**Kick-off memo: walking humanoid robot for laboratories**

University and company laboratories want a two-legged humanoid robot for work on walking and handling in ordinary buildings. They own the machines, run them daily and pay for their own repairs. A failed joint must not mean shipping the robot back to us.

Goals and limits:

- Volume: 1,000 a year. Aim for a production cost of about €16,000 each, with tooling spread over three years.
- Joints: the customers' control software addresses 29 powered axes, six in each leg, three in the waist and seven in each arm.
- Size: at most 1.45 m tall, and at most 450 mm wide with the forearms held forward, so that it can carry things along a laboratory aisle.
- Mass: at most 45 kg with battery, so that two people can lift it.
- Stairs: it climbs risers of up to 200 mm.
- Payload: 3 kg in each hand, carried close to the body.
- Running time: two hours on a charge at a mean draw of 210 W.
- Battery: our quick-release pack, 80 x 182 x 120 mm, 3.5 kg, 46.8 V, 421 Wh. It is changed without tools.
- Equipment on board: a lidar of 65 x 65 x 60 mm, a depth camera of 90 x 25 x 25 mm, and the customer's own 40 W computer of 110 x 100 x 36 mm, which must be easy to reach.
- Cables: none outside the body, where they would snag.
- Testing: it hangs by straps from the laboratory's gantry.
- Repair: a technician replaces any joint's drive, or a broken outer panel, with ordinary hand tools.
- Environment: dry indoor rooms.

Processes, materials and suppliers are open. Please come back with a layout, the loads behind it, and a plain list of what falls short.

# The design

**Weight on one bent knee**

I design to 38 kg plus 6 kg in the hands, so one leg carries 44 x 9.81 = 432 N. The hardest moment is the push onto the next stair. With 337 mm from hip axis to knee and 300 mm from knee to ankle, a hip at 72° and a knee at 101° lift the foot about 235 mm above the other one. That clears a 200 mm riser.

If the body leans until its weight is over the ankle, the knee lies 300 x sin 29° = 145 mm ahead of that line and needs 432 x 0.145 = 63 N m. The hip lies 175 mm behind it and needs 76 N m. Standing on one leg, the hip roll axis is 116.5 mm from the middle of the body, which asks about 50 N m.

**Three drives for 29 axes**

A separate drive for each joint would suit each load best, but the cost aim and the customers' spares shelf both want few kinds. One size for everything is too heavy. The motor, reducer and output bearing of a large drive weigh 0.87 kg, against 0.34 kg for a medium and 0.12 kg for a small one. Twenty-nine large ones would add about 11 kg and take the robot to 49 kg. I settle on three sizes: nine large, sixteen medium and four small.

All have an inner-rotor motor, a two-stage planetary reducer and a crossed roller output bearing. Strain-wave gears would have less play but cost more, so the price aim decides for planetaries. The large motor gives 6.6 N m. At 14.3:1 that is 94 N m before losses, and I rate hip pitch, hip yaw and waist yaw at 88. At 22.5:1 it is 148 N m, and I rate the hip roll at 139 and the knee at 120. I count 40 % of peak as continuous. Standing on one leg is therefore only just continuous for the hip roll (50 of 56 N m), and the motor's heating in its housing has to confirm that share. The stair push is a short load for the knee (63 against 48) and for the hip pitch (76 against 35).

Each drive is a screwed stack of turned 7075 rings and the reducer's steel case. The stator, magnets and encoder rings are bonded in. Its own driver board sits at the rear. A steel tube through the middle, with a bore of 11, 8 or 4.2 mm, takes the cable to the next joint, so no loop hangs outside.

**Hips inside 450 mm**

The hip pitch drives could sit outside the legs. The hip covers measure 327 mm across, and a 66 mm drive on each side would make that 459 mm. I put them back to back in the pelvis instead, with 1 mm between their caps. The pelvis is two identical milled halves tied by the waist mount, so one program makes both.

**Two motors on one ankle**

A medium drive gives 25 N m. Alone on the ankle's pitch axis it could hold the weight only 25 / 432 = 58 mm ahead of the ankle, and the sole plate reaches 132 mm. Two drives at the foot would also be swung at the end of the leg. I put both across the shin, one above the other, each with a 30 mm crank and a rod to the heel. Moving together they give pitch, opposed they give roll. Together they make 50 N m, which carries the weight 116 mm forward. Square to its rod, a crank pushes with 25 / 0.030 = 830 N, which is 59 MPa in the rod ends' M5 threads (14.2 mm²).

The waist tilts the same way. Two 25 mm cranks rise by 25° when the robot is upright, so each rod pushes with about 1.1 kN, or 78 MPa in the same M5 threads. The force grows as the cranks turn toward their stops; its peak must be set against the rod ends' rating. At 33 mm behind the pitch axis the pair gives about 73 N m; I rate the axis at 54. Two hardened pins stop each crank short of dead centre. The trunk cable passes through the middle of the steel waist cross.

**Frames that carry, skins that don't**

Structural limb shells would save parts, but a cracked one would mean taking a joint apart. I carry the loads in aluminium frames and hang thin covers on them with small screws. The limb frames are milled from 7075-T6, because they need accurate pilot bores for the drives whatever the blank. The thigh takes the hip yaw drive's 88 N m in twist, so two milled channels close its frame to a box. In each piece the two seating levels are milled in one set-up and held to 0.015 mm.

The torso needs less shape. Its front and back frames are the same laser-cut 4.76 mm plate, which is cheap. They stand 80.6 mm apart and guide the 80 mm battery.

A robot has 57 moulded plastic pieces, or 57,000 a year. Printing that many is slow and dear, so they are injection-moulded in PC-ABS, 2 mm thick over the limbs and body. That asks for draft, open-ended halves and bosses that point along the pull. There are 46 different mouldings. Hip covers, cuffs, wrist shells and foot shells serve both sides, to save tools. The hands are passive moulded rubber on aluminium cores, and the feet wear bought trainers.

**Arms and the 3 kg**

The palm is 267 mm from the elbow, so the payload asks 29.4 x 0.267 = 7.9 N m there; a medium drive gives 10 continuously, and a level forearm's own weight takes about the rest. The wrist pitch axis is 129 mm from the load. With the wrist level it needs 3.8 N m for the load alone, from a small drive that gives 5 at peak and 2 continuously. A medium drive there would cure this, but it measures 60 x 56 mm instead of 45 x 40 and would load every joint above. I keep the small one.

**Supply, sensors and wiring**

The pack's 421 Wh over two hours is 210 W. Boards in the torso and the pelvis fuse the limbs, and power and data then run from drive to drive. The lidar sits under the head's hood with its dome through the roof, and the camera looks forward and down from the slope below the brow. The customer's computer lies in a backpack behind a sheet lid on captive thumbscrews, with its own converter and fan.

**Building and repairing it**

Each drive is built and tested on the bench. The pelvis comes first, then legs, waist and torso, head, arms and backpack. Each cable is threaded before its drive's cap closes. For most drives, the covers, the cable and whatever the joint turns come off first, then the drive's own ring of screws. A hip pitch drive is the longest job, because the pelvis halves have to be parted.

**Check against the brief**

- Axes: met, 29.
- Height: met, 1,311 mm of 1,450 to the top of the lidar.
- Width: met, about 364 mm of 450 with the forearms forward. Hanging arms must swing outward to clear the hips, and are then wider.
- Mass: met, against 45 kg, at the 38 kg I design to. My part-by-part estimate is 39.5 kg, still to be weighed; it raises the leg loads above by 3 %.
- Stairs: the foot lifts 235 mm for a 200 mm riser, and the static push takes 63 of the knee's 120 N m and 76 of the hip pitch's 88. Whether the rest is enough to accelerate the body, and how hot the drives get on a flight, must be calculated; climbing is to be tested.
- Payload: partly met. The drives bear it close to the body with the wrist hanging: even with a level forearm, the elbow needs 29.4 x 0.138 = 4.1 N m for it, of 10. With a level wrist or a stretched arm it is a short-time load. The laboratories must be asked if that will do; if not, a level wrist needs the medium drive on its pitch axis, and a stretched arm needs a stronger shoulder drive, because the load alone asks 29.4 x 0.45 = 13 N m there, of 10. The passive hands can't grip, so the load has to be cradled or strapped on; how well they hold it is to be tested. Each hand has a buckled 15 mm strap for this, which two M3 screws hold to its aluminium fork. It comes out at the back of the hand through a slot in the hand cuff, and goes round hand and load. Without a load it stays folded up there, because a strap that hung on the palm's side would strike a raised thigh as the waist turns.
- Two hours: not shown. At 210 W, 421 Wh last 2.0 hours with nothing in reserve, so an aged pack falls short. Either the draw must come down or the pack must grow, which is a question for you; to be tested.
- Battery change: met, with two spring catches and no tools, once the right arm is swung up out of the way.
- Equipment: met. All three units have their places. Lids that met in front of the computer would both have to come off, with 18 screws, so their seam lies 36 mm below it, clear of its power plug. Six captive thumbscrews hold the upper lid, and behind it four screws free the computer.
- Cables: met; their life in twist is to be tested.
- Gantry: two M6 eyes on the neck plate take the straps. At rest, with payload, each bears 45.5 x 9.81 / 2 = 223 N. A caught fall pulls harder, and eyes, plate and its four M4 screws have yet to be sized for that.
- Repair: partly met. Drives and nearly all panels are screwed on, but a cable's far plug must come off its wires before the cable leaves a drive's tube, and that would take a terminal extractor. So every spare drive comes with a new cable for its tube, crimped but with its far plug loose: the technician snips the old plug off and pushes the new contacts into theirs by hand. The backpack's bezel is bonded to its tub, so the two are replaced together. Times are to be tested.
- Daily running: not shown; the life of gears, bearings and rod ends under walking loads is still to be calculated.
- Cost: not costed. Three drive sizes, planetary gears, plate frames, shared pieces and moulded covers serve it. Quotes for 1,000 a year, with the tooling spread over 3,000 robots, must show whether it keeps to €16,000.

Two dangers I can't accept: there are no brakes, so the robot collapses without power, and no stop button on the body, only damping by radio. I therefore specify that every driver board shorts its motor's windings when its supply fails, so that its joints resist as they fold; how slowly they fold is to be worked out from the windings' resistance. It can still topple, and how it falls is to be tested in the gantry's straps. The stop button is still missed: it belongs on the backpack and must cut the drives' supply by wire. The 20 A switch that it opens on the power board, its socket there, its lead and its place in the port panel have to be worked out.

It has no ingress rating, which dry indoor rooms don't ask for. Weak spots that stay open: the feet have no force sensors, and I have to ask the laboratories whether their walking software needs them. The shoe collars rub the shin guards near the ends of the ankle's pitch, so collars or guards must be cut back. At the corners of the waist's range I estimate that its roll torque falls to about 34 N m; if the leaning torso and payload need more, the controller must narrow that range.

The button isn't in the model that follows, and it holds up the release.

design.py (build123d, millimetres) builds the pieces and their assembly, and ends with product, the parts list, where each made piece names the folder of its shop programs. Its other words: bodies: what moves as one, the first standing still; joins: how the copies of a body hold; joints: a tree, each at 0 in the pose drawn; loops: pins that close a linkage; couples: gears, screws, belts and cables; order: each copy with the way it comes from, and how far; show: about six seconds of the product at work; yearly: how many are made in a year; spec: the ratings, loads, sizes and flows of such a product; drives: what moves each axis; tools: tool points with their payload; balances: it walks, flies, swims or balances; harnesses: wires and cables with their ends, holds and runs, cut to length; tolerances: datums, sizes and fits that matter, by piece. Part 1 of 5:

FILE: design.py
"""Each link is drawn in its own frame: X forward, Y left, Z up, the origin on its joint. Left pieces are drawn; right ones are mirrored."""
import math
from types import SimpleNamespace as Sizes

from build123d import *


# ---------------------------------------------------------------- skeleton
HIP_Y, HIP_Z = 64.5, -102.5
HIP_ROLL_Y, HIP_ROLL_Z, HIP_TILT = 52, -30.5, 10
HIP_YAW_X, HIP_YAW_Z = 25, -124
KNEE = (-78, 2, -177.5)
SHIN, ANKLE_DROP, SOLE_DROP = 300, 18, 35
WAIST_X, WAIST_Z = -4, 44
SHOULDER, SHOULDER_TILT = (4, 100, 248), 16
SHOULDER_ROLL_Y, SHOULDER_ROLL_Z = 38, -14
UPPER_ARM, UPPER_ARM_OFFSET = 103, 6
ELBOW_X, ELBOW_Z = 16, -80.5
FOREARM, FOREARM_OFFSET = 100, 10
WRIST, WRIST_SPAN = 38, 46
SHOE_SOLE = 23

# Axis: direction, range on the left side, peak N m, rad/s. Ranges are the controller's: inward, the shoulder roll meets the body long before its limit.
# Ankle and waist tilt are rated from two 25 N m drives and the levers of their linkage.
AXES = {
    "hip pitch": ("Y", (-154, 154), 88, 32), "hip roll": ("X", (-30, 170), 139, 20), "hip yaw": ("Z", (-158, 158), 88, 32),
    "knee": ("Y", (0, 165), 120, 20), "ankle pitch": ("Y", (-50, 30), 50, 30), "ankle roll": ("X", (-15, 15), 35, 30),
    "waist yaw": ("Z", (-155, 155), 88, 32), "waist roll": ("X", (-30, 30), 54, 30), "waist pitch": ("Y", (-30, 30), 54, 25),
    "shoulder pitch": ("Y", (-177, 153), 25, 37), "shoulder roll": ("X", (-91, 129), 25, 37), "shoulder yaw": ("Z", (-150, 150), 25, 37),
    "elbow": ("Y", (-60, 120), 25, 37), "wrist roll": ("X", (-113, 113), 25, 37),
    "wrist pitch": ("Y", (-92.5, 92.5), 5, 22), "wrist yaw": ("Z", (-92.5, 92.5), 5, 22),
}
POSE = {"left hip pitch": -9, "left hip roll": 4, "left knee": 35, "left ankle pitch": -26, "left ankle roll": -3.8,
        "right hip pitch": -72, "right hip roll": 6, "right hip yaw": 2, "right knee": 101, "right ankle pitch": -26,
        "left shoulder pitch": -6, "left shoulder roll": 10, "left elbow": 45, "waist yaw": -4,
        "right shoulder pitch": 29, "right shoulder roll": -20, "right elbow": 56, "right wrist yaw": 10}

X, Y, Z = Vector(1, 0, 0), Vector(0, 1, 0), Vector(0, 0, 1)
SIDES = {"left": 1, "right": -1}


def seat(origin=(0, 0, 0), z=Z, x=None):
    """A place whose Z points along z."""
    z = Vector(z).normalized()
    x = Vector(x) if x is not None else Y if abs(z.X) > 0.9 else X
    return Plane(origin, x_dir=x - z * x.dot(z), z_dir=z).location


def point(place, *p):
    return (place * Pos(*p)).position


def way(place, v=Z):
    return point(place, *v) - place.position


def sided(place, s):
    """A place of the left side, on side s."""
    flip = lambda v: Vector(v.X, s * v.Y, v.Z)
    return seat(flip(place.position), flip(way(place)), flip(way(place, X)))


def polar(r, angle):
    return r * math.cos(math.radians(angle)), r * math.sin(math.radians(angle))


HIP_ROLL = Pos(0, HIP_ROLL_Y, HIP_ROLL_Z) * Rot(0, -HIP_TILT, 0)
KNEE_PLACE = Pos(KNEE) * Rot(0, HIP_TILT, 0)
SHOULDER_PLACE = Pos(SHOULDER) * Rot(SHOULDER_TILT, 0, 0)
# Joint, the link that it moves, its place on the link before
WAIST_CHAIN = [("waist yaw", "waist yoke", Pos()), ("waist roll", "waist cross", Pos(WAIST_X, 0, WAIST_Z)), ("waist pitch", "torso", Pos())]
LEG_CHAIN = [("hip pitch", "hip", Pos(0, HIP_Y, HIP_Z)), ("hip roll", "upper thigh", HIP_ROLL), ("hip yaw", "thigh", Pos(HIP_YAW_X, 0, HIP_YAW_Z)),
             ("knee", "shin", KNEE_PLACE), ("ankle pitch", "ankle cross", Pos(0, 0, -SHIN)), ("ankle roll", "foot", Pos(0, 0, -ANKLE_DROP))]
ARM_CHAIN = [("shoulder pitch", "shoulder", SHOULDER_PLACE), ("shoulder roll", "deltoid", Pos(0, SHOULDER_ROLL_Y, SHOULDER_ROLL_Z) * Rot(-SHOULDER_TILT, 0, 0)),
             ("shoulder yaw", "upper arm", Pos(0, UPPER_ARM_OFFSET, -UPPER_ARM)), ("elbow", "forearm", Pos(ELBOW_X, 0, ELBOW_Z)),
             ("wrist roll", "cuff", Pos(FOREARM, 0, -FOREARM_OFFSET)), ("wrist pitch", "wrist", Pos(WRIST, 0, 0)), ("wrist yaw", "hand", Pos(WRIST_SPAN, 0, 0))]

FRAME, JOINTS = {"pelvis": Rot(0, 0, 90)}, []


def hang(chain, parent, prefix="", s=1):
    for joint, link, place in chain:
        direction, (low, high), _, _ = AXES[joint]
        if s < 0 and direction != "Y":
            low, high = -high, -low
        axis, angle = {"X": X, "Y": Y, "Z": Z}[direction], POSE.get(prefix + joint, 0)
        frame = FRAME[prefix + link] = FRAME[parent] * sided(place, s) * Rot(*(axis * angle))
        JOINTS.append({"name": prefix + joint, "type": "hinge", "on": parent, "moves": prefix + link, "at": frame.position, "axis": way(frame, axis), "range": [low - angle, high - angle]})
        parent = prefix + link


hang(WAIST_CHAIN, "pelvis")
for side, sign in SIDES.items():
    hang(LEG_CHAIN, "pelvis", side + " ", sign)
    hang(ARM_CHAIN, "torso", side + " ", sign)
PELVIS_HEIGHT = SOLE_DROP + SHOE_SOLE - FRAME["left foot"].position.Z
FRAME = {link: Pos(0, 0, PELVIS_HEIGHT) * frame for link, frame in FRAME.items()}
for hinge in JOINTS:
    hinge["at"] += Z * PELVIS_HEIGHT

# ---------------------------------------------------------------- skin
WALL, SEAM = 2, 0.2
SKIN_DRAFT, DRAFT, SEAT_DRAFT = 1.5, 0.75, 0.55  # degrees: of a moulded skin; of rims, bosses and cut-outs; of a face that is screwed down
LEAN, TAPER = (math.tan(math.radians(angle)) for angle in (SKIN_DRAFT, DRAFT))
# Rows: z, back, front, right, left, fullness (2 an ellipse, 6 nearly square). Ends: depth, and the way in which they round off. Seam: the plane between two moulded halves.
TORSO_SKIN = Sizes(rows=[(12, -60, 62, -80, 80, 4), (75, -66, 72, -96, 96, 4), (140, -68, 80, -102, 102, 4), (195, -68, 88, -105, 105, 4), (248, -67, 80, -96, 96, 4.5),
                         (302, -61, 62, -79, 79, 4)], start=(4, "edge"), end=(16, "edge"), seam=("x", SHOULDER[0]))
PELVIS_SKIN = Sizes(rows=[(-152, 0, 60, -30, 30, 3), (-110, 0, 72, -46, 46, 3.5), (-75, 0, 74, -56, 56, 4), (-40, 0, 68, -58, 58, 4)], start=(8, "edge"), end=(6, "edge"), seam=("x", 35))
RUMP_SKIN = Sizes(rows=[(-147, -80, -8, -57, 57, 3), (-105, -85, -3, -58, 58, 2.8), (-35, -88, 0, -57, 57, 2.8)], start=(25, "edge"), end=(44, "ball x"), seam=("x", -44))
HIP_SKIN = Sizes(rows=[(-123, -22, 73, -46.5, 46.5, 2.2), (-58, -22, 74, -47, 47, 2.5), (-25, -20, 68, -47, 47, 3), (48, -18, 60, -46, 46, 3.6)], start=None, end=(46, "x"), seam=("x", 25))
THIGH_SKIN = Sizes(rows=[(-8, 14, 52, -33, 16, 3.2), (25, 15, 60, -47.5, 28, 3), (55, 17.5, 70, -43, 35, 3), (100, 10, 83, -42, 39, 2.8), (150, 5, 92, -45, 42, 2.5),
                         (200, -1, 92, -48, 44, 2.2)], start=(5, "edge"), end=None, seam=("y", -3))
SHIN_SKIN = Sizes(rows=[(-118, -35, 52, -44, 44, 3.8), (-88, -34, 52, -44, 45, 4), (-52, -30, 49, -38, 39, 3.6), (-25, -36, 46, -30, 34, 4), (44, -45, 45, -26, 31, 5)], start=None, end=(45, "y"), seam=("y", 0))
CALF_SKIN = Sizes(rows=[(-118, -37, 52, -48.5, 44, 4.7), (-88, -45, 52, -49, 45, 4.5), (-52, -39, 49, -45, 39, 3.8), (-25, -30, 46, -32, 34, 3.8), (-5, -30, 45.5, -28, 33, 4)], start=None, end=None, seam=("y", 0))
GUARD_SKIN = Sizes(rows=[(-278, -44, 24, -38.5, 38.5, 4), (-250, -43, 28, -41, 41, 4), (-205, -42, 41, -43.5, 43.5, 4), (-172, -45, 54, -46, 46, 4), (-142, -39.5, 56, -47.5, 46, 4.4),
                         (-118.2, -35.8, 53, -48.5, 45, 4.9)], start=None, end=None, seam=("y", 0))
DELTOID_SKIN = Sizes(rows=[(-102.9, -33.5, 33.5, -27.5, 39.5, 2), (-58, -36, 35.5, -28, 40, 3.3), (-36, -40.5, 36, -31, 40, 3.3), (39.2, -43.3, 36.5, -39, 39, 3.3)], start=None, end=(39, "ball x"), seam=("x", 0))
UPPER_ARM_SKIN = Sizes(rows=[(-68.6, -17.5, 16, -35, 33, 4), (-44, -28, 8, -35, 34, 3.4), (-22, -32, 20, -34, 34, 2.6), (-0.4, -33, 32.5, -33.3, 33.3, 2)], start=(3, "edge"), end=None, seam=("y", 0))
ELBOW_SKIN = Sizes(rows=[(-66, -33.5, 34, -23.5, 43.5, 2.5), (-52, -34.5, 35.5, -24, 44, 3.3), (-32, -34.5, 35.5, -25, 44, 3.8), (30, -34, 35.5, -29, 32, 4.2)], start=None, end=(30, "x"), seam=("x", 0))
CUFF_LOBE = [(18, -24.6, 24.6, -30, 30, 3.3), (62, -24.6, 24.6, -29.6, 29.6, 3.5)]
CUFF_SKIN = Sizes(rows=[(-8, -31.5, 31.5, -31.5, 31.5, 2), (-4.5, -31.5, 31.5, -31.5, 31.5, 2), (3, -29.3, 29.3, -30.3, 30.3, 2.6), *CUFF_LOBE], start=None, end=(24.5, "ball y"), seam=("y", 0))
HAND_CUFF_SKIN = Sizes(rows=[(-11, -25, 25, -25.5, 25.5, 2), (1, -26, 26, -29.8, 29.8, 3.2), *CUFF_LOBE], start=None, end=(24.5, "ball y"), seam=("y", 0))
PALM_SKIN = Sizes(rows=[(0, -22, 22, -22, 22, 2), (12, -22.6, 22.6, -22, 22, 2), (40, -33, 33, -18.5, 18.5, 2.6), (65, -39, 39, -15, 15, 3), (88, -38, 38, -12, 12, 3.2)], start=None, end=(9, "edge"))
SHOE_SKIN = Sizes(rows=[(-SOLE_DROP, -88, 158, -48, 48, 3), (-21, -86, 150, -47, 47, 2.9), (-8, -83, 112, -45.5, 45.5, 2.6), (10, -77, 74, -44, 44, 2.4), (28, -66, 52, -41, 41, 2.3),
                        (46, -52, 45, -34, 34, 2.1)], start=None, end=None)
SOLE_SKIN = Sizes(rows=[(-SOLE_DROP - SHOE_SOLE, -106, 158, -54, 54, 3), (-53, -108, 163, -55.5, 55.5, 3), (-42, -100, 164, -53, 53, 3), (-30, -94, 160, -50.5, 50.5, 3), (-14, -87, 150, -48, 48, 2.9)], start=None, end=None)


def superellipse(angle, n):
    c, s = polar(1, angle)
    r = (abs(c) ** n + abs(s) ** n) ** (-1 / n)
    return r * c, r * s


def section(z, x0, x1, y0, y1, n):
    """A closed outline at height z."""
    points = [((x0 + x1 + (x1 - x0) * u) / 2, (y0 + y1 + (y1 - y0) * v) / 2, z) for u, v in (superellipse(37.5 + 15 * k, n) for k in range(24))]
    return Wire([Edge.make_spline(points, periodic=True, parameters=list(range(25)))])


def rounded(row, depth, how):
    """Rows that close an end over depth: a barrel about "x" or "y", the section turned about one of them ("ball x"), or flat with an "edge" of that radius."""
    z, x0, x1, y0, y1, n = row
    x, y, out = (x0 + x1) / 2, (y0 + y1) / 2, []
    for f in (0.2, 0.3, 0.4, 0.5, 0.6, 0.7, 0.8, 0.87, 0.93, 0.97, 0.99, 1):
        crown = (1 - (1 - f * f) ** (n / 2)) ** (1 / n)
        fx, fy = {"x": (1, f), "y": (f, 1), "ball x": (crown, f), "ball y": (f, crown), "edge": (1, 1)}[how]
        edge, full = abs(depth) * (1 - f) * (how == "edge"), 2 + (n - 2) * f ** 3 if "ball" in how else n
        out.append((z + depth * (0.98 - math.sqrt(1 - f * f)), x + (x0 - x) * fx + edge, x + (x1 - x) * fx - edge, y + (y0 - y) * fy + edge, y + (y1 - y) * fy - edge, full))
    return out


def even(rows, count=18):
    """Rows at even steps, on curves that pass through the given ones and never overshoot them."""
    steps = [math.hypot(b[0] - a[0], max(abs(v - u) for u, v in zip(a[1:5], b[1:5]))) for a, b in zip(rows, rows[1:])]
    steps = [h ** 0.75 for h in steps]
    rates = [[(v - u) / h for u, v in zip(a, b)] for a, b, h in zip(rows, rows[1:], steps)]
    slopes = [rates[0], *([2 * p * q / (p + q) if p * q > 0 else 0 for p, q in zip(a, b)] for a, b in zip(rates, rates[1:])), rates[-1]]
    out = []
    for i in range(count):
        s, k = i * sum(steps) / (count - 1), 0
        while k < len(steps) - 1 and s > steps[k]:
            s, k = s - steps[k], k + 1
        t, h = s / steps[k], steps[k]
        out.append([(1 + 2 * t) * (1 - t) ** 2 * a + t * (1 - t) ** 2 * h * p + t * t * (3 - 2 * t) * b + t * t * (t - 1) * h * q for a, b, p, q in zip(rows[k], rows[k + 1], slopes[k], slopes[k + 1])])
    return out


def stations(skin, wall):
    """The rows of a loft; with wall, those of the room inside it, which runs past an open end."""
    rows, last = skin.rows, len(skin.rows) - 1
    slope = lambda k, i: (skin.rows[min(k + 1, last)][i] - skin.rows[max(k - 1, 0)][i]) / (skin.rows[min(k + 1, last)][0] - skin.rows[max(k - 1, 0)][0])
    rows = [(r[0], *(r[i] + wall * math.hypot(1, slope(k, i)) * (1 if i % 2 else -1) for i in range(1, 5)), r[5]) for k, r in enumerate(rows)]
    for up, k, how in ((1, 0, skin.start), (-1, last, skin.end)):
        first, *rest = rows[::up]
        if how:
            rows = (rounded((first[0] + up * wall, *first[1:]), up * max(how[0] - wall, 1), how[1]) + rest)[::up]
        else:
            rows = ([[size - up * 0.5 * bool(wall) * slope(k, i) for i, size in enumerate(first)]] + rest)[::up]
    return even(rows, 10 + 6 * bool(skin.start) + 6 * bool(skin.end))


def body(skin, wall=0):
    """A smooth solid through a skin's rows."""
    return Solid.make_loft([section(*r) for r in stations(skin, wall)])


def half_body(skin, s, wall=0):
    """What lies on side s of a skin's seam. Flanks and closed ends lean in from the seam and the rim of an open end leans out, so that a straight mould leaves them."""
    axis, seam = skin.seam
    deep, wide = (1, 3) if axis == "x" else (3, 1)
    rows, sections = stations(skin, wall), []
    depth = lambda row: (row[deep + 1] - row[deep]) / 2 + wall
    inward = lambda row, closed, v: LEAN * (v - 0.4 * depth(row)) if closed else TAPER * (depth(row) - v)
    for row in rows:
        share, reach, foot, points = (row[0] - rows[0][0]) / (rows[-1][0] - rows[0][0]), abs(row[deep + (s > 0)] - seam), -0.1 * (1 + wall), []
        for across, out in (superellipse(10 * k, row[5]) for k in range(19)):
            v = foot + (reach - foot) * out
            u = (row[wide] + row[wide + 1] + (row[wide + 1] - row[wide]) * across) / 2 - across * inward(row, True, v)
            z = row[0] + (1 - share) * inward(rows[0], skin.start, v) - share * inward(rows[-1], skin.end, v)
            points.append((seam + s * v, u, z) if axis == "x" else (u, seam + s * v, z))
        sections.append(Wire([Edge.make_spline(points, parameters=list(range(19))), Edge.make_line(points[-1], points[0])]))
    return Solid.make_loft(sections)


# ---------------------------------------------------------------- sketches and features
CUT, COMMON = Mode.SUBTRACT, Mode.INTERSECT
FAR = 400
CLEARANCE = {2: 2.4, 2.5: 2.9, 3: 3.4, 4: 4.5, 5: 5.5}
PITCH = {2: 0.4, 2.5: 0.45, 3: 0.5, 4: 0.7, 5: 0.8, 6: 1, 8: 1.25}
HEAD = {2: 3.8, 2.5: 4.5, 3: 5.5, 4: 7, 5: 8.5}
COUNTERBORE = {2: 4.2, 2.5: 5, 3: 6, 4: 8, 5: 9.5}
SUNK_HEAD = 2.24  # times the thread, ISO 10642
PRESS, SNUG = 0.015, 0.005  # interference on the radius, of bushes and gears and of bearing rings
BOND = 0.025  # glue gap on the radius
LEAD = 0.3  # lead-in chamfer
REAM = 0.02  # a dowel's hole is this much smaller where it is pressed in, and this much larger where it slides


def circle(r, u=0, v=0):
    with BuildSketch() as sketch:
        with Locations((u, v)):
            Circle(r)
    return sketch.sketch


def oblong(u0, u1, v0, v1, r=0):
    with BuildSketch() as sketch:
        with Locations(((u0 + u1) / 2, (v0 + v1) / 2)):
            RectangleRounded(abs(u1 - u0), abs(v1 - v0), r) if r else Rectangle(abs(u1 - u0), abs(v1 - v0))
    return sketch.sketch


def outline(*corners):
    """A polygon through corners (u, v), each rounded if it has a radius: (u, v, r)."""
    with BuildSketch() as sketch:
        with BuildLine():
            Polyline(*[c[:2] for c in corners], close=True)
        make_face()
        for u, v, r in (c for c in corners if len(c) > 2):
            fillet(sketch.vertices().sort_by_distance((u, v))[0], r)
    return sketch.sketch


def symmetric(*half):
    """An outline that is mirrored about u = 0."""
    return outline(*half, *[(-u, *rest) for u, *rest in reversed(half)])


def belt(*circles):
    """The outline of a belt laid anticlockwise round circles (u, v, r); r = 0 is a sharp corner."""
    spans = []
    for (u0, v0, r0), (u1, v1, r1) in zip(circles, circles[1:] + circles[:1]):
        out = math.atan2(v1 - v0, u1 - u0) - math.acos((r0 - r1) / math.hypot(u1 - u0, v1 - v0))
        normal = Vector(math.cos(out), math.sin(out))
        spans.append((Vector(u0, v0) + normal * r0, Vector(u1, v1) + normal * r1))
    with BuildSketch() as sketch:
        with BuildLine():
            for (a, b), (c, _) in zip(spans, spans[1:] + spans[:1]):
                Line(a, b)
                if (c - b).length > 1e-6:
                    TangentArc(b, c, tangent=b - a)
        make_face()
    return sketch.sketch


def slot(a, b, width):
    return belt((*a, width / 2), (*b, width / 2))


PLANES = {"x": (Plane.YZ, X), "y": (Plane.XZ, Y), "z": (Plane.XY, Z)}


def pad(axis, start, end, sketch, mode=Mode.ADD):
    """Extrudes a sketch between two stations on an axis. Its (u, v) is (y, z) on "x", (x, z) on "y" and (x, y) on "z"."""
    plane, along = PLANES[axis]
    return extrude(Pos(along * start) * (plane * sketch), abs(end - start), dir=along * math.copysign(1, end - start), mode=mode)


def drafted(axis, start, end, sketch, angle=DRAFT):
    """The solid of a pad that narrows toward its end, as a mould wants it."""
    plane, along = PLANES[axis]
    with BuildPart() as prism:
        extrude(sketch, abs(end - start), dir=Z, taper=angle)
        if (end - start) * plane.z_dir.dot(along) * prism.part.center().Z < 0:
            mirror(about=Plane.XY, mode=Mode.REPLACE)
    return Pos(along * start) * plane.location * prism.part


def pegs(places, d, start, end, mode=Mode.ADD):
    """A round of diameter d along Z of each place."""
    with Locations(*[p * Pos(0, 0, (start + end) / 2) for p in places]):
        Cylinder(d / 2, abs(end - start), mode=mode)


def posts(places, d, start, end, mode=Mode.ADD):
    """A moulded round along Z of each place, which widens from d at its start."""
    radii = (d / 2, d / 2 + TAPER * abs(end - start))
    with Locations(*[p * Pos(0, 0, (start + end) / 2) for p in places]):
        Cone(*(radii if end > start else radii[::-1]), abs(end - start), mode=mode)


def holes(places, d, depth):
    """A hole down from each place."""
    pegs(places, d, 0, -depth, CUT)


def turned(*corners, mode=Mode.ADD):
    """Revolves a profile of corners (r, z) about Z; a third figure chamfers that corner."""
    with BuildSketch(Plane.XZ) as profile:
        with BuildLine():
            Polyline(*[c[:2] for c in corners], close=True)
        make_face()
        for r, z, size in (c for c in corners if len(c) > 2):
            chamfer(profile.vertices().sort_by_distance((r, z))[0], size)
    revolve(profile.sketch, Axis.Z, mode=mode)


def ring(inner, outer, z0, z1):
    turned((inner, z0), (outer, z0), (outer, z1), (inner, z1))


def around(r, angles, z=0, on=Pos()):
    return [on * Pos(*polar(r, a), z) for a in angles]


def flipped(places):
    return [p * Rot(180, 0, 0) for p in places]


def mirrored(left):
    with BuildPart() as right:
        add(mirror(left, Plane.XZ, mode=Mode.PRIVATE))
    return right.part


# ---------------------------------------------------------------- standard parts
SCREW_KINDS = {"Cap screw": "ISO4762", "Countersunk screw": "ISO10642", "Button screw": "ISO7380", "Set screw": "ISO4026"}


def make_screw(kind, d, length):
    tip = [(0, -length), (d / 2, -length, 0.12 * d)]
    top = {"Cap screw": d, "Countersunk screw": 0, "Set screw": 0, "Button screw": 0.55 * d}[kind]
    with BuildPart() as screw:
        if kind == "Cap screw":
            turned(*tip, (d / 2, 0), (HEAD[d] / 2, 0), (HEAD[d] / 2, top, 0.1 * d), (0, top))
        elif kind == "Set screw":
            turned(*tip, (d / 2, top), (0, top))
        elif kind == "Countersunk screw":
            turned(*tip, (d / 2, d * (1 - SUNK_HEAD) / 2), (d * SUNK_HEAD / 2, top), (0, top))
        else:
            turned(*tip, (d / 2, 0), (0.95 * d, 0), (0.95 * d, 0.08 * d), (0.86 * d, 0.22 * d), (0.42 * d, top), (0, top))
        with BuildSketch(Plane.XY.offset(top)):
            RegularPolygon(d * (0.46 if kind == "Cap screw" else 0.36), 6)
        extrude(amount=-0.45 * d, mode=CUT)
    return screw.part


def make_dowel_pin(length, pull=0):
    """pull: depth of the M5 thread by which a pin is drawn out again."""
    with BuildPart() as pin:
        turned((0, 0), (PIN / 2, 0, 0.6), (PIN / 2, length, 0.6), (0, length))
        if pull:
            holes([Pos(0, 0, length)], 5, pull)
    return pin.part


def make_locating_pin(d):
    with BuildPart() as pin:
        turned((0, 0), (d / 2, 0, d / 10), (d / 2, DOWEL, d / 10), (0, DOWEL))
    return pin.part


def make_insert():
    with BuildPart() as insert:
        ring(1.5, INSERT / 2, 0, -INSERT)
    return insert.part


def make_spacer():
    with BuildPart() as spacer:
        ring(1.6, 3, 0, SPACER)
    return spacer.part


# Self-adhesive clips that lie in the cable grooves: width, height, bore
CLIPS = {"Large": (9, 7, 4.9), "Medium": (7, 4.8, 3.4), "Small": (4.2, 3.8, 2.4)}


def make_cable_clip(d):
    wide, high, bore = CLIPS[d.name]
    with BuildPart() as clip:
        pad("z", -2.5, 2.5, oblong(-high / 2, high / 2, -wide / 2, wide / 2) - circle(bore / 2) - oblong(0, high, -bore / 5, bore / 5))
    return clip.part


# ---------------------------------------------------------------- covers
# A cover's bosses stand on tapped seats of its link, and the screws lie in wells
COVER_SCREW, COVER_TAP, BOSS, WELL, WELL_FLOOR = 3, 6.5, 9.5, 6.3, 1.5
INSERT, SPACER, PIN, TIE_HOLE, TIE_SPAN = 4, 4, 8, 3.4, 8


def wells(seats, reach=60):
    posts(seats, WELL, WELL_FLOOR, reach, CUT)
    pegs(seats, CLEARANCE[COVER_SCREW], -1, WELL_FLOOR, CUT)


def shell(skin, s, seats):
    """Half a skin, hollowed, with a boss and a well over each seat."""
    with BuildPart() as room:
        add(half_body(skin, s, WALL))
        posts(seats, BOSS, 0, 60, CUT)
    add(half_body(skin, s))
    add(room.part, mode=CUT)
    keep(skin.seam[0], s, skin.seam[1])
    wells(seats)


def panel(skin, s, out, sketch):
    """A raised field on the front of a skin."""
    with BuildPart() as field:
        add(Pos(out, 0, 0) * half_body(skin, s))
        pad("x", 0, FAR, sketch, COMMON)
    return field.part


def keep(axis, s, station=0):
    """Keeps what lies on side s of a seam."""
    pad(axis, station + s * SEAM, -s * FAR, oblong(-FAR, FAR, -FAR, FAR), CUT)


def blended(sketch, r, *corners):
    """A sketch with a radius in the corners nearest to these points."""
    with BuildSketch() as blend:
        add(sketch)
        for corner in corners:
            fillet(blend.vertices().sort_by_distance(corner)[0], r)
    return blend.sketch


def milled(sketch, r):
    """A pocket with a radius in all its corners."""
    with BuildSketch() as pocket:
        add(sketch)
        offset(amount=-r)
        offset(amount=r)
    return pocket.sketch


def eased(room, mouth, r=1.2):
    """A moulded room with a radius on all edges but those of the face that opens toward mouth."""
    with BuildPart() as hollow:
        add(room)
        rim = hollow.faces().sort_by(Axis((0, 0, 0), mouth))[-1].edges()
        fillet([edge for edge in hollow.edges() if edge not in rim], r)
    return hollow.part


def inset(sketch, by):
    with BuildSketch() as smaller:
        add(sketch)
        if by:
            offset(amount=-by, kind=Kind.INTERSECTION)
    return smaller.sketch


def footed(u, half, v, r, root):
    """A lug round the origin, whose foot stands on level v at u and runs out in a root radius."""
    return blended(belt((u - half, v, 0), (u + half, v, 0), (0, 0, r)) + oblong(u - half - root - 2, u + half + root + 1, v - 1, v), root, (u - half, v), (u + half, v))


def facing(seats, direction):
    return [p for p in seats if way(p).dot(direction) > 0.5]


# ---------------------------------------------------------------- drives
# Three sizes share one layout. Z is the axis, the output face lies at z = 0, and the cable leaves toward +X.
# Nose ring, reducer, housing, end shield and cap are a screwed stack that comes apart from either end; only stator, magnets and encoder rings are bonded.
# Radii first, then stations along the axis. The bearings are catalogue sizes; motors, reducers and bolt circles are assumed
# A stator's stations take in its end turns. At peak torque the air gap's shear is 67 kPa in the large motor, 58 in the medium and 32 in the small one.
FOUR, SIX, STAR = (45, 135, 225, 315), (30, 90, 150, 210, 270, 330), (45, 90, 135, 225, 270, 315)
LARGE = Sizes(name="Large", r=43, nose=35.5, bearing=(25, 33), gear=35, stator=(28, 37.5), hub=21, ball=(8.5, 11.5, 4), shank=7.25, tube=(5.5, 6), tracks=(10.25, 16.5), board=38, chamfer=6,
              z_bearing=(-2.5, -10.5), z_shoulder=-11, z_flange=(-14.2, -16.2), z_gear=(-11.2, -20.2, -25), z_stator=(-25.5, -50.5), turns=2.5, z_board=-55.4, length=66,
              plate=6.5, mount=(4, 39.3, SIX, 20), keeper=(2.5, 10), keys=(60, 240), output=(4, 19, STAR), tapped=7.5, rear=(3, 40.6, STAR, 16), dowel=5, cup=(14, 10), cup_dowels=(112.5, 292.5),
              passage=11, plug="Micro-Fit 1x6", inlet=(-1, 22.5), outlet=24, phase=(2.5, 33.5), bridge=(28, 7), bearings=("RA5008 50x66x8", "6703"), motor="75 x 25, stack 20, 48 V, 6.6 N m peak", grams=(80, 285, 160))
MEDIUM = Sizes(name="Medium", r=30, nose=23, bearing=(12.5, 20.5), gear=22.5, stator=(17, 25), hub=13, ball=(7.5, 10.5, 4), shank=5.6, tube=(4, 4.5), tracks=(8.75, 14.25), board=25.5, chamfer=3.5,
               z_bearing=(-2, -10), z_shoulder=-8.5, z_flange=(-11.2, -12.7), z_gear=(-10.7, -16, -20), z_stator=(-20.5, -40.5), turns=2, z_board=-46, length=56,
               plate=5, mount=(3, 26.3, SIX, 16), keeper=(2, 8), keys=(60, 240), output=(3, 10, STAR), tapped=7.5, rear=(2.5, 27.7, FOUR, 16), dowel=3, cup=(15, 11.5), cup_dowels=(90, 270),
               passage=8, plug="Nano-Fit 1x4", inlet=(3, 15.5), outlet=12, phase=(1.2, 22.5), bridge=(19, 4), bearings=("RB2508 25x41x8", "6702"), motor="50 x 20, stack 16, 48 V, 1.7 N m peak", grams=(50, 145, 42))
SMALL = Sizes(name="Small", r=22.7, nose=17, bearing=(10, 15.5), gear=16.5, stator=(12.5, 19), hub=9.5, ball=(5, 7.5, 4), shank=3.4, tube=(2.1, 2.5), tracks=(6.75, 11.5), board=19.4, chamfer=2,
              z_bearing=(-1.5, -6.5), z_shoulder=-7, z_flange=(-9.2, -10.4), z_gear=(-9.4, -12.6, -16), z_stator=(-16.5, -26.5), turns=1.5, z_board=-32, length=40,
              plate=4, mount=(2.5, 19.7, FOUR, 12), keeper=(2, 8), keys=(90, 270), output=(2.5, 7.2, FOUR), tapped=5, rear=(2, 21, FOUR, 14), dowel=2.5, cup=None,
              passage=7, plug="PicoBlade 4", inlet=(1, 12), outlet=12, phase=(1.2, 16.5), bridge=None, bearings=("CRBT205 20x31x5", "6700"), motor="38 x 10, stack 7, 48 V, 0.22 N m peak", grams=(16, 42, 10))
DRIVE_SIZES = (LARGE, MEDIUM, SMALL)
# Ratio: drive; module, sun teeth and ring teeth of the first and of the second stage; grams of case, carriers and sun. A stage gives 1 + ring / sun.
REDUCERS = {14.3: (LARGE, (0.5, 36, 126), (1.25, 22, 48), (126, 210, 6)), 22.5: (LARGE, (0.5, 32, 128), (0.7, 24, 84), (132, 210, 5)),
            16: (MEDIUM, (0.3, 40, 140), (0.8, 18, 46), (46, 56, 2.5)), 25: (SMALL, (0.25, 30, 120), (0.25, 30, 120), (20, 31, 1))}
RIB_GAP = 0.8  # from a link's rib to the output face
PROUD, CLAMP_GAP = 0.5, 0.2  # the output flange stands out of the nose ring; both stop short of the reducer, so that their screws squeeze the bearing's rings
BOARD_T, BOARD_PLAY, CAP_T, AIR_GAP, DOWEL_OUT = 1.6, 0.2, 1.2, 0.4, 3
TUBE_PLAY, TUBE_STEP = 0.25, 0.15  # room round the cable tube; the tube's shoulder
HUB_WALL, SHANK, SPIGOT, SHIELD_ROOM, SHIELD_LIP, PAD_T = 1.1, 8, 1.2, 3.3, 0.7, 0.5
# A wave washer behind the rear rotor bearing holds the rotor forward against the reducer
WAVE_FITTED, WAVE_FREE, WAVE_BAND, WAVE_PLAY = 0.5, 1, 1.2, 0.15
WAVE_STRIP = {"Large": (0.25, 4), "Medium": (0.2, 4), "Small": (0.15, 3)}  # thickness, waves
DOWEL, DOWEL_IN = 12, 4  # a locating pin's length, and how far it is pressed into a housing
STOCK_LENGTHS = (12, 16, 20)
BOARD_TURN = -35  # the inlet socket aims at the cable notch
PHASES, SLEEVE = (15, 70, 125), 0.45  # the winding's three pins, on the board, and the wall of their insulation
BOARD_SCREW, BOARD_SCREW_ANGLES = 2, (42.5, 222.5)


def board_top(d):
    return d.z_board - BOARD_T - BOARD_PLAY


def shield_face(d):
    return d.z_stator[1] - 0.5


def housing_end(d):
    return shield_face(d) - SPIGOT


def stack(d):
    return d.z_stator[0] - d.turns, d.z_stator[1] + d.turns


def board_hole(d):
    return d.tube[1] + 1


def phase_pins(d):
    """On the board, whose Z points to the rear of the drive."""
    return around(d.phase[1], PHASES)


def board_screws(d):
    return around(d.board - 3.1, BOARD_SCREW_ANGLES)


def board_place(d):
    return Pos(0, 0, d.z_board) * Rot(180, 0, -BOARD_TURN)


def keeper_seats(d, z, at=Pos()):
    """Two screws keep a drive together until its mounting screws go through the same stack."""
    return around(d.nose + d.keeper[0] * SUNK_HEAD / 2 + 0.9, (0, 180), z, at)


def cap_screw_grip(d):
    return round(d.rear[3] - 2 * d.rear[0] - housing_end(d) + board_top(d))


def countersunk(places, size, depth):
    with Locations(*places):
        Cone(CLEARANCE[size] / 2, size * SUNK_HEAD / 2, (size * SUNK_HEAD - CLEARANCE[size]) / 2, align=(Align.CENTER, Align.CENTER, Align.MAX), mode=CUT)
    holes(places, CLEARANCE[size], depth)


KEY_SLOT = 0.4  # between the centres of its ends


def make_nose_ring(d):
    """The drive's pilot. Its lip clamps the output bearing's outer ring on the reducer, whose spigot centres it. One dowel, in a radial slot, passes it the joint's torque; the other has play."""
    rear, lip = d.z_flange[0] + CLAMP_GAP, d.bearing[1] - 1.6
    size, r, angles, _ = d.mount
    with BuildPart() as nose:
        turned((lip, -PROUD), (d.nose - 0.02, -PROUD, LEAD), (d.nose - 0.02, d.z_shoulder), (d.r, d.z_shoulder, 0.15), (d.r, rear),
               (d.bearing[1] - SNUG, rear, LEAD), (d.bearing[1] - SNUG, d.z_bearing[0]), (lip, d.z_bearing[0]))
        holes(around(r, angles, d.z_shoulder), CLEARANCE[size] - 0.2, d.z_shoulder - rear)
        pad("z", d.z_shoulder, rear, slot(polar(r - KEY_SLOT / 2, d.keys[0]), polar(r + KEY_SLOT / 2, d.keys[0]), d.dowel + REAM), CUT)
        holes(around(r, d.keys[1:], d.z_shoulder), d.dowel + 0.2, d.z_shoulder - rear)
        countersunk(keeper_seats(d, d.z_shoulder), d.keeper[0], d.z_shoulder - rear)
    return nose.part


def make_housing(d):
    front, rear, seat_r = d.z_flange[1], housing_end(d), d.stator[1] + BOND
    with BuildPart() as housing:
        turned((d.gear + 0.02, front, LEAD), (d.r, front, LEAD), (d.r, rear, LEAD), (seat_r, rear, LEAD), (seat_r, stack(d)[0]), (d.gear + 0.02, stack(d)[0]))
        size, r, angles, length = d.mount
        holes(around(r, angles, d.z_shoulder), size, length - d.plate + 3 * PITCH[size])
        size, length = d.keeper
        holes(keeper_seats(d, d.z_shoulder), size, length + 4 * PITCH[size])
        size, r, angles, _ = d.rear
        holes(flipped(around(r, angles, rear)), size, 2 * size + 5 * PITCH[size])
        if d.cup:
            holes(flipped(around(r, d.cup_dowels, rear)), size - REAM, DOWEL_IN + 0.6)
    return housing.part


def make_output_flange(d):
    """The next link's screws pass through it into the carrier, and clamp the bearing's inner ring between the two. Its boss is pressed into the carrier and holds the cable tube; the dowels pass with play."""
    front, end, boss = d.z_bearing[0], d.z_bearing[1] + 0.5, d.tube[1] + 2 + PRESS
    with BuildPart() as flange:
        turned((d.tube[0], 0, 0.8), (d.bearing[0] + 1.6, 0, LEAD), (d.bearing[0] + 1.6, front), (boss, front), (boss, end, LEAD), (d.tube[1] - PRESS, end, LEAD), (d.tube[1] - PRESS, -1.2), (d.tube[0], -1.2))
        holes(around(d.output[1], d.output[2]), CLEARANCE[d.output[0]] - 0.2, -front)
        holes(around(d.output[1], (0, 180)), d.dowel + 0.2, -front)
    return flange.part


def tube_stations(d):
    """Front end, the output encoder ring's shoulder, and rear end."""
    return -1.2, d.z_board + 2, d.z_board - 1


def make_cable_tube(d):
    (bore, r), (front, shoulder, end) = d.tube, tube_stations(d)
    with BuildPart() as tube:
        turned((bore, front), (r, front), (r, shoulder), (r - TUBE_STEP, shoulder), (r - TUBE_STEP, end), (bore, end))
    return tube.part


def make_cable_bush(d):
    """Sits in the board. It guides the cable tube's rear end, and the wires bend over its flared mouth."""
    r, journal, collar, lip, mouth = board_hole(d) + 0.04, d.tube[1] - TUBE_STEP + 0.04, d.z_board + 0.8, tube_stations(d)[2] - 0.2, d.z_board - BOARD_T - 0.5
    with BuildPart() as bush:
        turned((journal, collar, LEAD), (r + 0.7, collar), (r + 0.7, d.z_board), (r, d.z_board), (r, mouth, LEAD), (d.tube[0], mouth, 0.6), (d.tube[0], lip), (journal, lip))
    return bush.part


def make_roller_ring(d, outer):
    middle = sum(d.bearing) / 2
    with BuildPart() as race:
        ring(*((middle + 0.025, d.bearing[1]) if outer else (d.bearing[0], middle - 0.025)), *d.z_bearing)
    return race.part


def make_ball_ring(d, outer):
    bore, outside, width = d.ball
    middle = bore + 0.32 * (outside - bore)
    with BuildPart() as race:
        ring(*((middle + 0.05, outside) if outer else (bore, middle)), 0, width)
    return race.part


def pitch_radii(ratio):
    """Of the first sun, the first ring and the second ring. Gears are drawn as their pitch cylinders"""
    _, (module, sun, first), (coarse, _, second), _ = REDUCERS[ratio]
    return module * sun / 2, module * first / 2, coarse * second / 2


def make_reducer_case(ratio):
    """Both ring gears. Its flange lies between nose ring and housing, its spigot backs the output bearing, and its hub holds the front rotor bearing."""
    d, (_, first, second) = REDUCERS[ratio][0], pitch_radii(ratio)
    (front, middle, back), outside, (size, r, angles, _) = d.z_gear, d.ball[1] + 0.01, d.mount
    with BuildPart() as case:
        turned((d.bearing[1] - 1.6, d.z_bearing[1]), (d.bearing[1] - 0.02, d.z_bearing[1], LEAD), (d.bearing[1] - 0.02, d.z_flange[0]), (d.r, d.z_flange[0]), (d.r, d.z_flange[1]), (d.gear, d.z_flange[1]),
               (d.gear, back, LEAD), (outside + HUB_WALL, back), (outside + HUB_WALL, back - d.ball[2]), (outside, back - d.ball[2], LEAD), (outside, back), (outside - 1, back), (outside - 1, front), (d.bearing[1] - 1.6, front))
        pegs([Pos()], 2 * second, front, middle, CUT)
        pegs([Pos()], 2 * first, middle, back + 1, CUT)
        pegs(around(r, d.keys), d.dowel, d.z_flange[0], d.z_shoulder - CLAMP_GAP)
        pegs(around(r, angles), CLEARANCE[size], *d.z_flange, CUT)
        pegs(keeper_seats(d, 0), CLEARANCE[d.keeper[0]], *d.z_flange, CUT)
    return case.part


def make_reducer_carrier(ratio):
    """Both carriers with their planets. Its hub lies inside the output bearing, ahead of the gears, and has the threads and two dowels for the next link."""
    d, (sun, first, second) = REDUCERS[ratio][0], pitch_radii(ratio)
    (front, middle, back), face, hub, bore = d.z_gear, d.z_bearing[0] - CLAMP_GAP, d.bearing[0] + SNUG, d.tube[1] + TUBE_PLAY
    with BuildPart() as carrier:
        turned((d.tube[1] + 2, face), (hub, face, LEAD), (hub, d.z_bearing[1]), (hub + 1.6, d.z_bearing[1]), (hub + 1.6, front - 0.2), (second - 0.1, front - 0.2), (second - 0.1, back + 1.3),
               (sun + 0.2, back + 1.3), (sun + 0.2, middle), (bore, middle), (bore, d.z_bearing[1]), (d.tube[1] + 2, d.z_bearing[1]))
        ring(sun + 0.2, first - 0.1, middle - 0.4, back + 1.3)
        pegs(around(d.output[1], (0, 180)), d.dowel, face, DOWEL_OUT)
        chamfer(carrier.edges().group_by(Axis.Z)[-1], LEAD)
        holes(around(d.output[1], d.output[2], face), d.output[0], d.tapped)
    return carrier.part


def make_reducer_sun(ratio):
    """A hollow pinion, whose shank is pressed into the rotor shaft."""
    d, (sun, _, _) = REDUCERS[ratio][0], pitch_radii(ratio)
    (_, middle, back), bore = d.z_gear, d.tube[1] + TUBE_PLAY
    with BuildPart() as pinion:
        turned((bore, middle - 0.4), (sun, middle - 0.4, LEAD), (sun, back + 0.5), (d.shank, back + 0.5), (d.shank, back + 1 - SHANK, 0.2), (bore, back + 1 - SHANK))
    return pinion.part


def shield_floor(d):
    return d.z_board + SHIELD_ROOM


def washer_seat(d):
    return shield_floor(d) + SHIELD_LIP


def rotor_hub(d):
    """From the front rotor bearing to the rear one."""
    return d.z_gear[2] - d.ball[2], washer_seat(d) + WAVE_FITTED + d.ball[2]


def washer_radii(d):
    return d.ball[1] - WAVE_PLAY - WAVE_BAND, d.ball[1] - WAVE_PLAY


def make_wave_washer(d):
    """Drawn as a plain ring of its fitted height"""
    with BuildPart() as washer:
        ring(*washer_radii(d), washer_seat(d), washer_seat(d) + WAVE_FITTED)
    return washer.part


def make_rotor_shaft(d, stock=0):
    """stock: what the lathe leaves on both journals for grinding."""
    journal, collar, bore, (front, back) = d.ball[0] + SNUG + stock, d.ball[0] + 0.7, d.tube[1] + TUBE_PLAY, rotor_hub(d)
    nose, tail = d.z_gear[2] + 0.5, shield_floor(d) - 0.7
    with BuildPart() as shaft:
        turned((d.shank - PRESS, nose, 0.15), (journal, nose, LEAD), (journal, front), (collar, front), (collar, front - 0.3), (d.hub - BOND, front - 0.3, LEAD), (d.hub - BOND, back + 0.5, 0.15),
               (collar, back + 0.5), (collar, back), (journal, back), (journal, tail, LEAD), (bore, tail), (bore, nose - SHANK), (d.shank - PRESS, nose - SHANK))
        if d is LARGE:
            holes(around(15.5, range(0, 360, 45), front), 8.5, front - back)  # lighten the hub
    return shaft.part


def make_stator(d):
    """Its sleeved pins fit the end shield's holes, which clock it while its bond cures."""
    pins, root = [board_place(d) * p for p in phase_pins(d)], d.z_board - stack(d)[1]
    with BuildPart() as stator:
        ring(*d.stator, *stack(d))
        ring(d.stator[0] + 0.5, d.gear - 0.3, *d.z_stator)
        pegs(pins, d.phase[0] + 2 * SLEEVE, root, -0.1)
        pegs(pins, d.phase[0], root, BOARD_T + 0.5)
    return stator.part


def make_magnet_ring(d):
    """A step in its yoke stops on the rotor shaft's hub."""
    (front, back), stop = stack(d), rotor_hub(d)[1] + 0.5
    with BuildPart() as magnets:
        turned((d.hub, front, LEAD), (d.stator[0] - AIR_GAP, front), (d.stator[0] - AIR_GAP, back), (d.hub - 0.6, back), (d.hub - 0.6, stop), (d.hub, stop))
    return magnets.part


def shield_pocket(d, deep):
    """The room under the board, in its frame. It goes round the screws' bosses, and where it is deep also round the land under the bridge."""
    with BuildSketch() as pocket:
        Circle(d.stator[1] - (1.2 if d is LARGE else 0.7))
        for p in board_screws(d):
            add(slot(tuple(p.position)[:2], tuple(p.position * 2)[:2], 4.4), mode=CUT)
        if deep and d.bridge:
            add(outline((0, 0), *(polar(FAR, a) for a in (PHASES[0] - 22, PHASES[1], PHASES[2] + 22))) - circle(d.bridge[0] - d.bridge[1] / 2 - 0.2), mode=CUT)
    return milled(pocket.sketch, 1.7)


def make_end_shield(d, blank=False):
    """Holds the rear rotor bearing and the board, and leads the bridge's heat to the outside. blank: as it comes off the lathe."""
    outside, face, mouth, lip, rim, spigot = d.ball[1] + 0.01, shield_face(d), rotor_hub(d)[1], washer_seat(d), board_top(d), d.stator[1] + BOND + 0.01
    size, r, angles, _ = d.rear
    with BuildPart() as shield:
        turned((outside, mouth, LEAD), (outside + HUB_WALL, mouth), (outside + HUB_WALL, face), (spigot, face), (spigot, housing_end(d)), (d.r, housing_end(d)), (d.r, rim),
               (d.board, rim, LEAD), (d.board, d.z_board), (outside - 1, d.z_board), (outside - 1, lip), (outside, lip))
        if not blank:
            extrude(board_place(d) * shield_pocket(d, deep=False), PAD_T, dir=Z, mode=CUT)
            extrude(board_place(d) * shield_pocket(d, deep=True), SHIELD_ROOM, dir=Z, mode=CUT)
        holes([board_place(d) * p for p in phase_pins(d)], d.phase[0] + 2 * SLEEVE + 0.1, face - d.z_board)
        holes([board_place(d) * p for p in board_screws(d)], BOARD_SCREW, face - d.z_board)
        holes(around(r, angles, housing_end(d)), CLEARANCE[size] - 0.2, housing_end(d) - rim)
        if d.cup:
            holes(around(r, d.cup_dowels, housing_end(d)), size + 0.1, housing_end(d) - rim)  # the spigot alone centres it
    return shield.part


def make_thermal_pad(d):
    """Heat-conducting silicone between the end shield and the board, under its six transistors."""
    r, wide = d.bridge
    with BuildPart() as gap_pad:
        with BuildSketch():
            with BuildLine():
                arc = CenterArc((0, 0), r, PHASES[0] - 12, PHASES[2] - PHASES[0] + 24)
            SlotArc(arc, wide)
            with Locations(board_screws(d)[0]):
                Circle(2.5, mode=CUT)
        extrude(amount=PAD_T)
    return gap_pad.part


# The output's encoder track lies 0.4 from its chip and the rotor's 0.7; the rotor's steel carrier passes behind the output's track
def make_rotor_encoder_ring(d):
    """Its hub stops on the rear rotor bearing."""
    bore, r, z, bearing = d.ball[0] + BOND, d.tracks[1], shield_floor(d), rotor_hub(d)[1] - d.ball[2]
    with BuildPart() as target:
        turned((bore, bearing), (bore + 0.7, bearing), (bore + 0.7, z - 0.3), (r + 1.2, z - 0.3), (r + 1.2, z - 1.7), (r - 1.2, z - 1.7), (r - 1.2, z - 0.7), (bore, z - 0.7))
    return target.part


def make_output_encoder_ring(d):
    with BuildPart() as target:
        ring(d.tube[1] - TUBE_STEP + BOND, d.tracks[0] + 1, tube_stations(d)[1], d.z_board + 1.3)
    return target.part


# A socket's pegs: behind its mouth, beside its middle, their hole
SOCKET_PEGS = {"Micro-Fit 1x4": (4.58, 2.35, 3), "Micro-Fit 1x6": (4.58, 5.35, 3), "Micro-Fit 2x3": (4.58, 0, 3), "Micro-Fit 2x6": (4.58, 5.35, 3), "Nano-Fit 1x4": (3.2, 3.75, 1.7)}


def socket_pegs(sockets):
    """Each socket is its kind, the middle of its mouth, and the angle at which it faces."""
    for kind, x, y, angle in sockets:
        if kind in SOCKET_PEGS:
            back, half, hole = SOCKET_PEGS[kind]
            pegs([Pos(x, y) * Rot(0, 0, angle) * Pos(-back, v) for v in {-half, half}], hole, 0, BOARD_T, CUT)


def make_driver_board(d, following):
    """following: the size of the next drive in the chain, whose kind of plug the outlet takes."""
    with BuildPart() as board:
        pad("z", 0, BOARD_T, circle(d.board - 0.1) - circle(board_hole(d)))
        pegs(phase_pins(d), d.phase[0] + 0.2, 0, BOARD_T, CUT)
        pegs(board_screws(d), BOARD_SCREW + 0.2, 0, BOARD_T, CUT)
        socket_pegs([(d.plug, d.inlet[0], -d.inlet[1], 0), (following.plug, -d.outlet, 0, 0)])
    return board.part


def cable_notch(d):
    """In line with the inlet socket."""
    u, v = polar(8, BOARD_TURN)
    middle = d.inlet[1] / math.sin(math.radians(-BOARD_TURN))
    return slot((middle - u, -v), (middle + u, v), d.passage + 1)


def make_rear_cap(d, cone=None):
    """It seats on the end shield, and its rim stands just clear of the board. cone: the radii and stations of a tapered end."""
    rim, inside = board_top(d), d.board - 1
    size, r, angles, _ = d.rear
    with BuildPart() as cap:
        if cone:
            face, end = cone[-1]
            turned((inside, rim), (d.r, rim), *cone, (0, end), (0, end + CAP_T), (face - 0.3, end + CAP_T), (inside, CAP_T + 1 - d.length))
        else:
            turned((inside, rim), (d.r, rim), (d.r, -d.length, d.chamfer), (0, -d.length), (0, CAP_T - d.length), (inside, CAP_T - d.length, 1))
        holes(around(r, angles, rim), CLEARANCE[size] - 0.2, d.length)
        holes(around(r, angles, rim - cap_screw_grip(d)), COUNTERBORE[size] + 0.5, d.length)
        pad("z", rim, CAP_T - d.length, cable_notch(d), CUT)
    return cap.part


# What a link needs to meet a drive. Each takes the place of the drive's output face.
def output_seat(d, at, thickness, blind=False, sunk=True):
    """Screws, two dowels and the cable bore, in a plate that lies on the output flange."""
    size, r, angles = d.output
    if sunk:
        countersunk(around(r, angles, thickness, at), size, thickness)
    else:
        holes(around(r, angles, thickness, at), CLEARANCE[size], thickness)
    pegs(around(r, (0, 180), 0, at), d.dowel + REAM, 0, DOWEL_OUT + 1 if blind else thickness, CUT)
    holes([at * Pos(0, 0, thickness)], d.passage, thickness)


def nose_seat(d, at):
    """The pilot bore and screw holes of a plate that lies on the nose ring's shoulder."""
    size, r, angles, _ = d.mount
    holes([at * Pos(0, 0, d.z_shoulder + d.plate)], 2 * d.nose, d.plate)
    holes(around(r, angles, d.z_shoulder + d.plate, at), CLEARANCE[size], d.plate)


def root_rib(d, at, reach):
    """A ring hangs on its link between two mounting screws. There a rib stands between their heads and lengthens the pilot bore"""
    wedge = Pos(HEAD[d.mount[0]] + 1, 0) * outline((0, 0), *(polar(FAR, angle) for angle in (-SIX[0], SIX[0])))
    with BuildPart() as rib:
        pad("z", d.z_shoulder + d.plate, -RIB_GAP, (wedge & circle(reach)) - circle(d.nose))
    return at * rib.part


def cup_seat(d, at, depth, room):
    """Where a link is the drive's rear cap: the room over the board, the screw holes, and two dowels that centre the drive and take its torque."""
    size, r, angles, _ = d.rear
    holes([at * Pos(0, 0, board_top(d))], 2 * (d.board - 1), room)
    holes(around(r, angles, board_top(d), at), CLEARANCE[size] - 0.2, depth)
    holes(around(r, d.cup_dowels, board_top(d), at), size + REAM, DOWEL_OUT + 1)


# ---------------------------------------------------------------- distribution boards
# Width, height, screw holes, and where each socket stands along its edge
HUB_BOARD = Sizes(size=(88, 32), holes=((-39, 7), (39, 7)), screw=2.5, left=-28, trunk=-8.5, waist=12, right=28)
POWER_BOARD = Sizes(size=(120, 90), holes=((-55, -40), (55, -40), (-55, 40), (55, 40)), screw=3, waist=30, arm=40, computer=-12, backpack=10)

def make_flat_board(b):
    with BuildPart() as board:
        pad("z", 0, BOARD_T, oblong(-b.size[0] / 2, b.size[0] / 2, -b.size[1] / 2, b.size[1] / 2, 3))
        pegs([Pos(*at) for at in b.holes], b.screw + 0.2, 0, BOARD_T, CUT)
        top = b.size[1] / 2
        if b is HUB_BOARD:
            socket_pegs([("Micro-Fit " + pins, x, top, 90) for pins, x in (("2x3", b.left), ("2x6", b.trunk), ("1x4", b.waist), ("2x3", b.right))])
        else:
            socket_pegs([("Micro-Fit 2x6", 0, -top, -90), ("Micro-Fit 1x4", b.backpack, top, 90)] + [("Nano-Fit 1x4", x * s, top * t, 90 * t) for x, t in ((b.arm, 1), (b.waist, -1)) for s in (1, -1)])
    return board.part


# ---------------------------------------------------------------- arm
# *_DRIVE: a drive's output face on the link that holds it. *_FLANGE: the same face on the link that it turns.
ARM_FACE, ARM_PLATE, ARM_PAD = 24, 7, 19  # output faces beside the arm's middle; thickness and half width of the plates on them
ARM_RING = (ARM_FACE + MEDIUM.z_shoulder, ARM_FACE + MEDIUM.z_shoulder + MEDIUM.plate)
SHOULDER_FACE, ARM_NECK, GROOVE, GROOVE_FLOOR = -8, 12.5, 7, 2.2
GROOVE_BEND = 12  # a cable groove runs straight until it is past the output screws
SHOULDER_PITCH_FLANGE = seat((0, SHOULDER_FACE, 0), Y, X)
SHOULDER_PITCH_DRIVE = SHOULDER_PLACE * SHOULDER_PITCH_FLANGE
SHOULDER_ROLL_DRIVE = seat((ARM_FACE, SHOULDER_ROLL_Y, SHOULDER_ROLL_Z), X, (0, *polar(1, 160)))
CUP_FLANGE = seat((ARM_FACE, 0, 0), X, Z)
SHOULDER_YAW_DRIVE = seat((0, UPPER_ARM_OFFSET, -UPPER_ARM), -Z, X)
SHOULDER_YAW_FLANGE = seat((0, 0, 0), -Z, Y)
ELBOW_DRIVE = seat((ELBOW_X, ARM_FACE, ELBOW_Z), Y, (-4, 0, 5))
ELBOW_PLACE = seat((0, 0, 0), -X, Y)  # the elbow link is drawn hanging down, like the shoulder roll link
WRIST_ROLL_DRIVE = seat((0, FOREARM_OFFSET, -FOREARM), -Z, X)
WRIST_FACE, WRIST_PLATE = SMALL.length / 2, 6
WRIST_RING = (WRIST_FACE + SMALL.z_shoulder, WRIST_FACE + SMALL.z_shoulder + SMALL.plate)
FORK_PLACE = seat((0, 0, 0), X, -Z)
FORK_BASE, FORK_FLANGE = seat((0, 0, 0), Z, Y), seat((0, WRIST_FACE, WRIST), Y, Z)
WRIST_DRIVE = seat((0, WRIST_FACE, 0), Y, (1, 0, -1))
WRIST_TWIN = seat((WRIST_SPAN, 0, 0), Y, -X)  # turns the pitch half of the wrist into the yaw half
HAND_FORK = Pos(-WRIST_SPAN, 0, 0) * WRIST_TWIN * Pos(-WRIST, 0, 0) * FORK_PLACE
HAND_PLACE = seat((WRIST, 0, 0), X, -Z)

# The shoulder's ball, along the roll axis: x, radius, how far its neck reaches toward the torso, and the neck's corner radius; then the room inside it
SHOULDER_BALL = [(-41.4, 6, 6.9, 2.1), (-41, 12, 13.8, 4.1), (-39.9, 19, 21.8, 6.4), (-37, 27, 31, 9), (-31.8, 32.6, 37, 11), (-19, 36.6, 41, 12), (-3, 38, 41.5, 12.5), (10, 37.5, 41.2, 12), (ARM_FACE - 0.8, 36.2, 40, 11)]
SHOULDER_ROOM = [(-39.4, 6, 6.9, 2.1), (-39, 12, 13.8, 4.1), (-37.9, 18.5, 21.3, 6.2), (-35.3, 26, 29.8, 8), (-30.8, 31, 35.3, 9), (-19, 33.2, 37.3, 9), (-3, 33.8, 37.8, 9), (ARM_FACE, 34.5, 38.4, 9)]
BALL_GAP = 0.5
SHOULDER_SEATS = [seat((ARM_RING[0], 10, 9.5), -X)]
UPPER_ARM_SEATS = [seat((x, ARM_RING[1], z), Y) for x, z in ((4, -16), (-6, -42))] + [seat((-13, ARM_NECK, z), -Y) for z in (-14, -28)]
CUFF_SEATS = [seat((x * s, (WRIST_FACE + WRIST_PLATE) * s, ARM_PLATE / 2), Y * s) for s in (1, -1) for x in (-8.5, 8.5)]
CUFF_FLOOR = 10
STRAP, STRAP_T = 15, 1.5
STRAP_SEATS = [seat((-16, y, ARM_PLATE / 2), -X) for y in (-12, 12)]  # on a hand's fork, at the back of the hand
WRIST_TAPER = 7  # the flanks of the wrist run together by this angle
WRIST_FLANK = Rot(0, -WRIST_TAPER, 0) * seat((0, 0, -SMALL.r), -Z)
WRIST_SEAT = Pos(0, (WRIST_RING[0] + WRIST_FACE - PROUD) / 2, 0) * WRIST_FLANK * Pos(17, 0, 0)
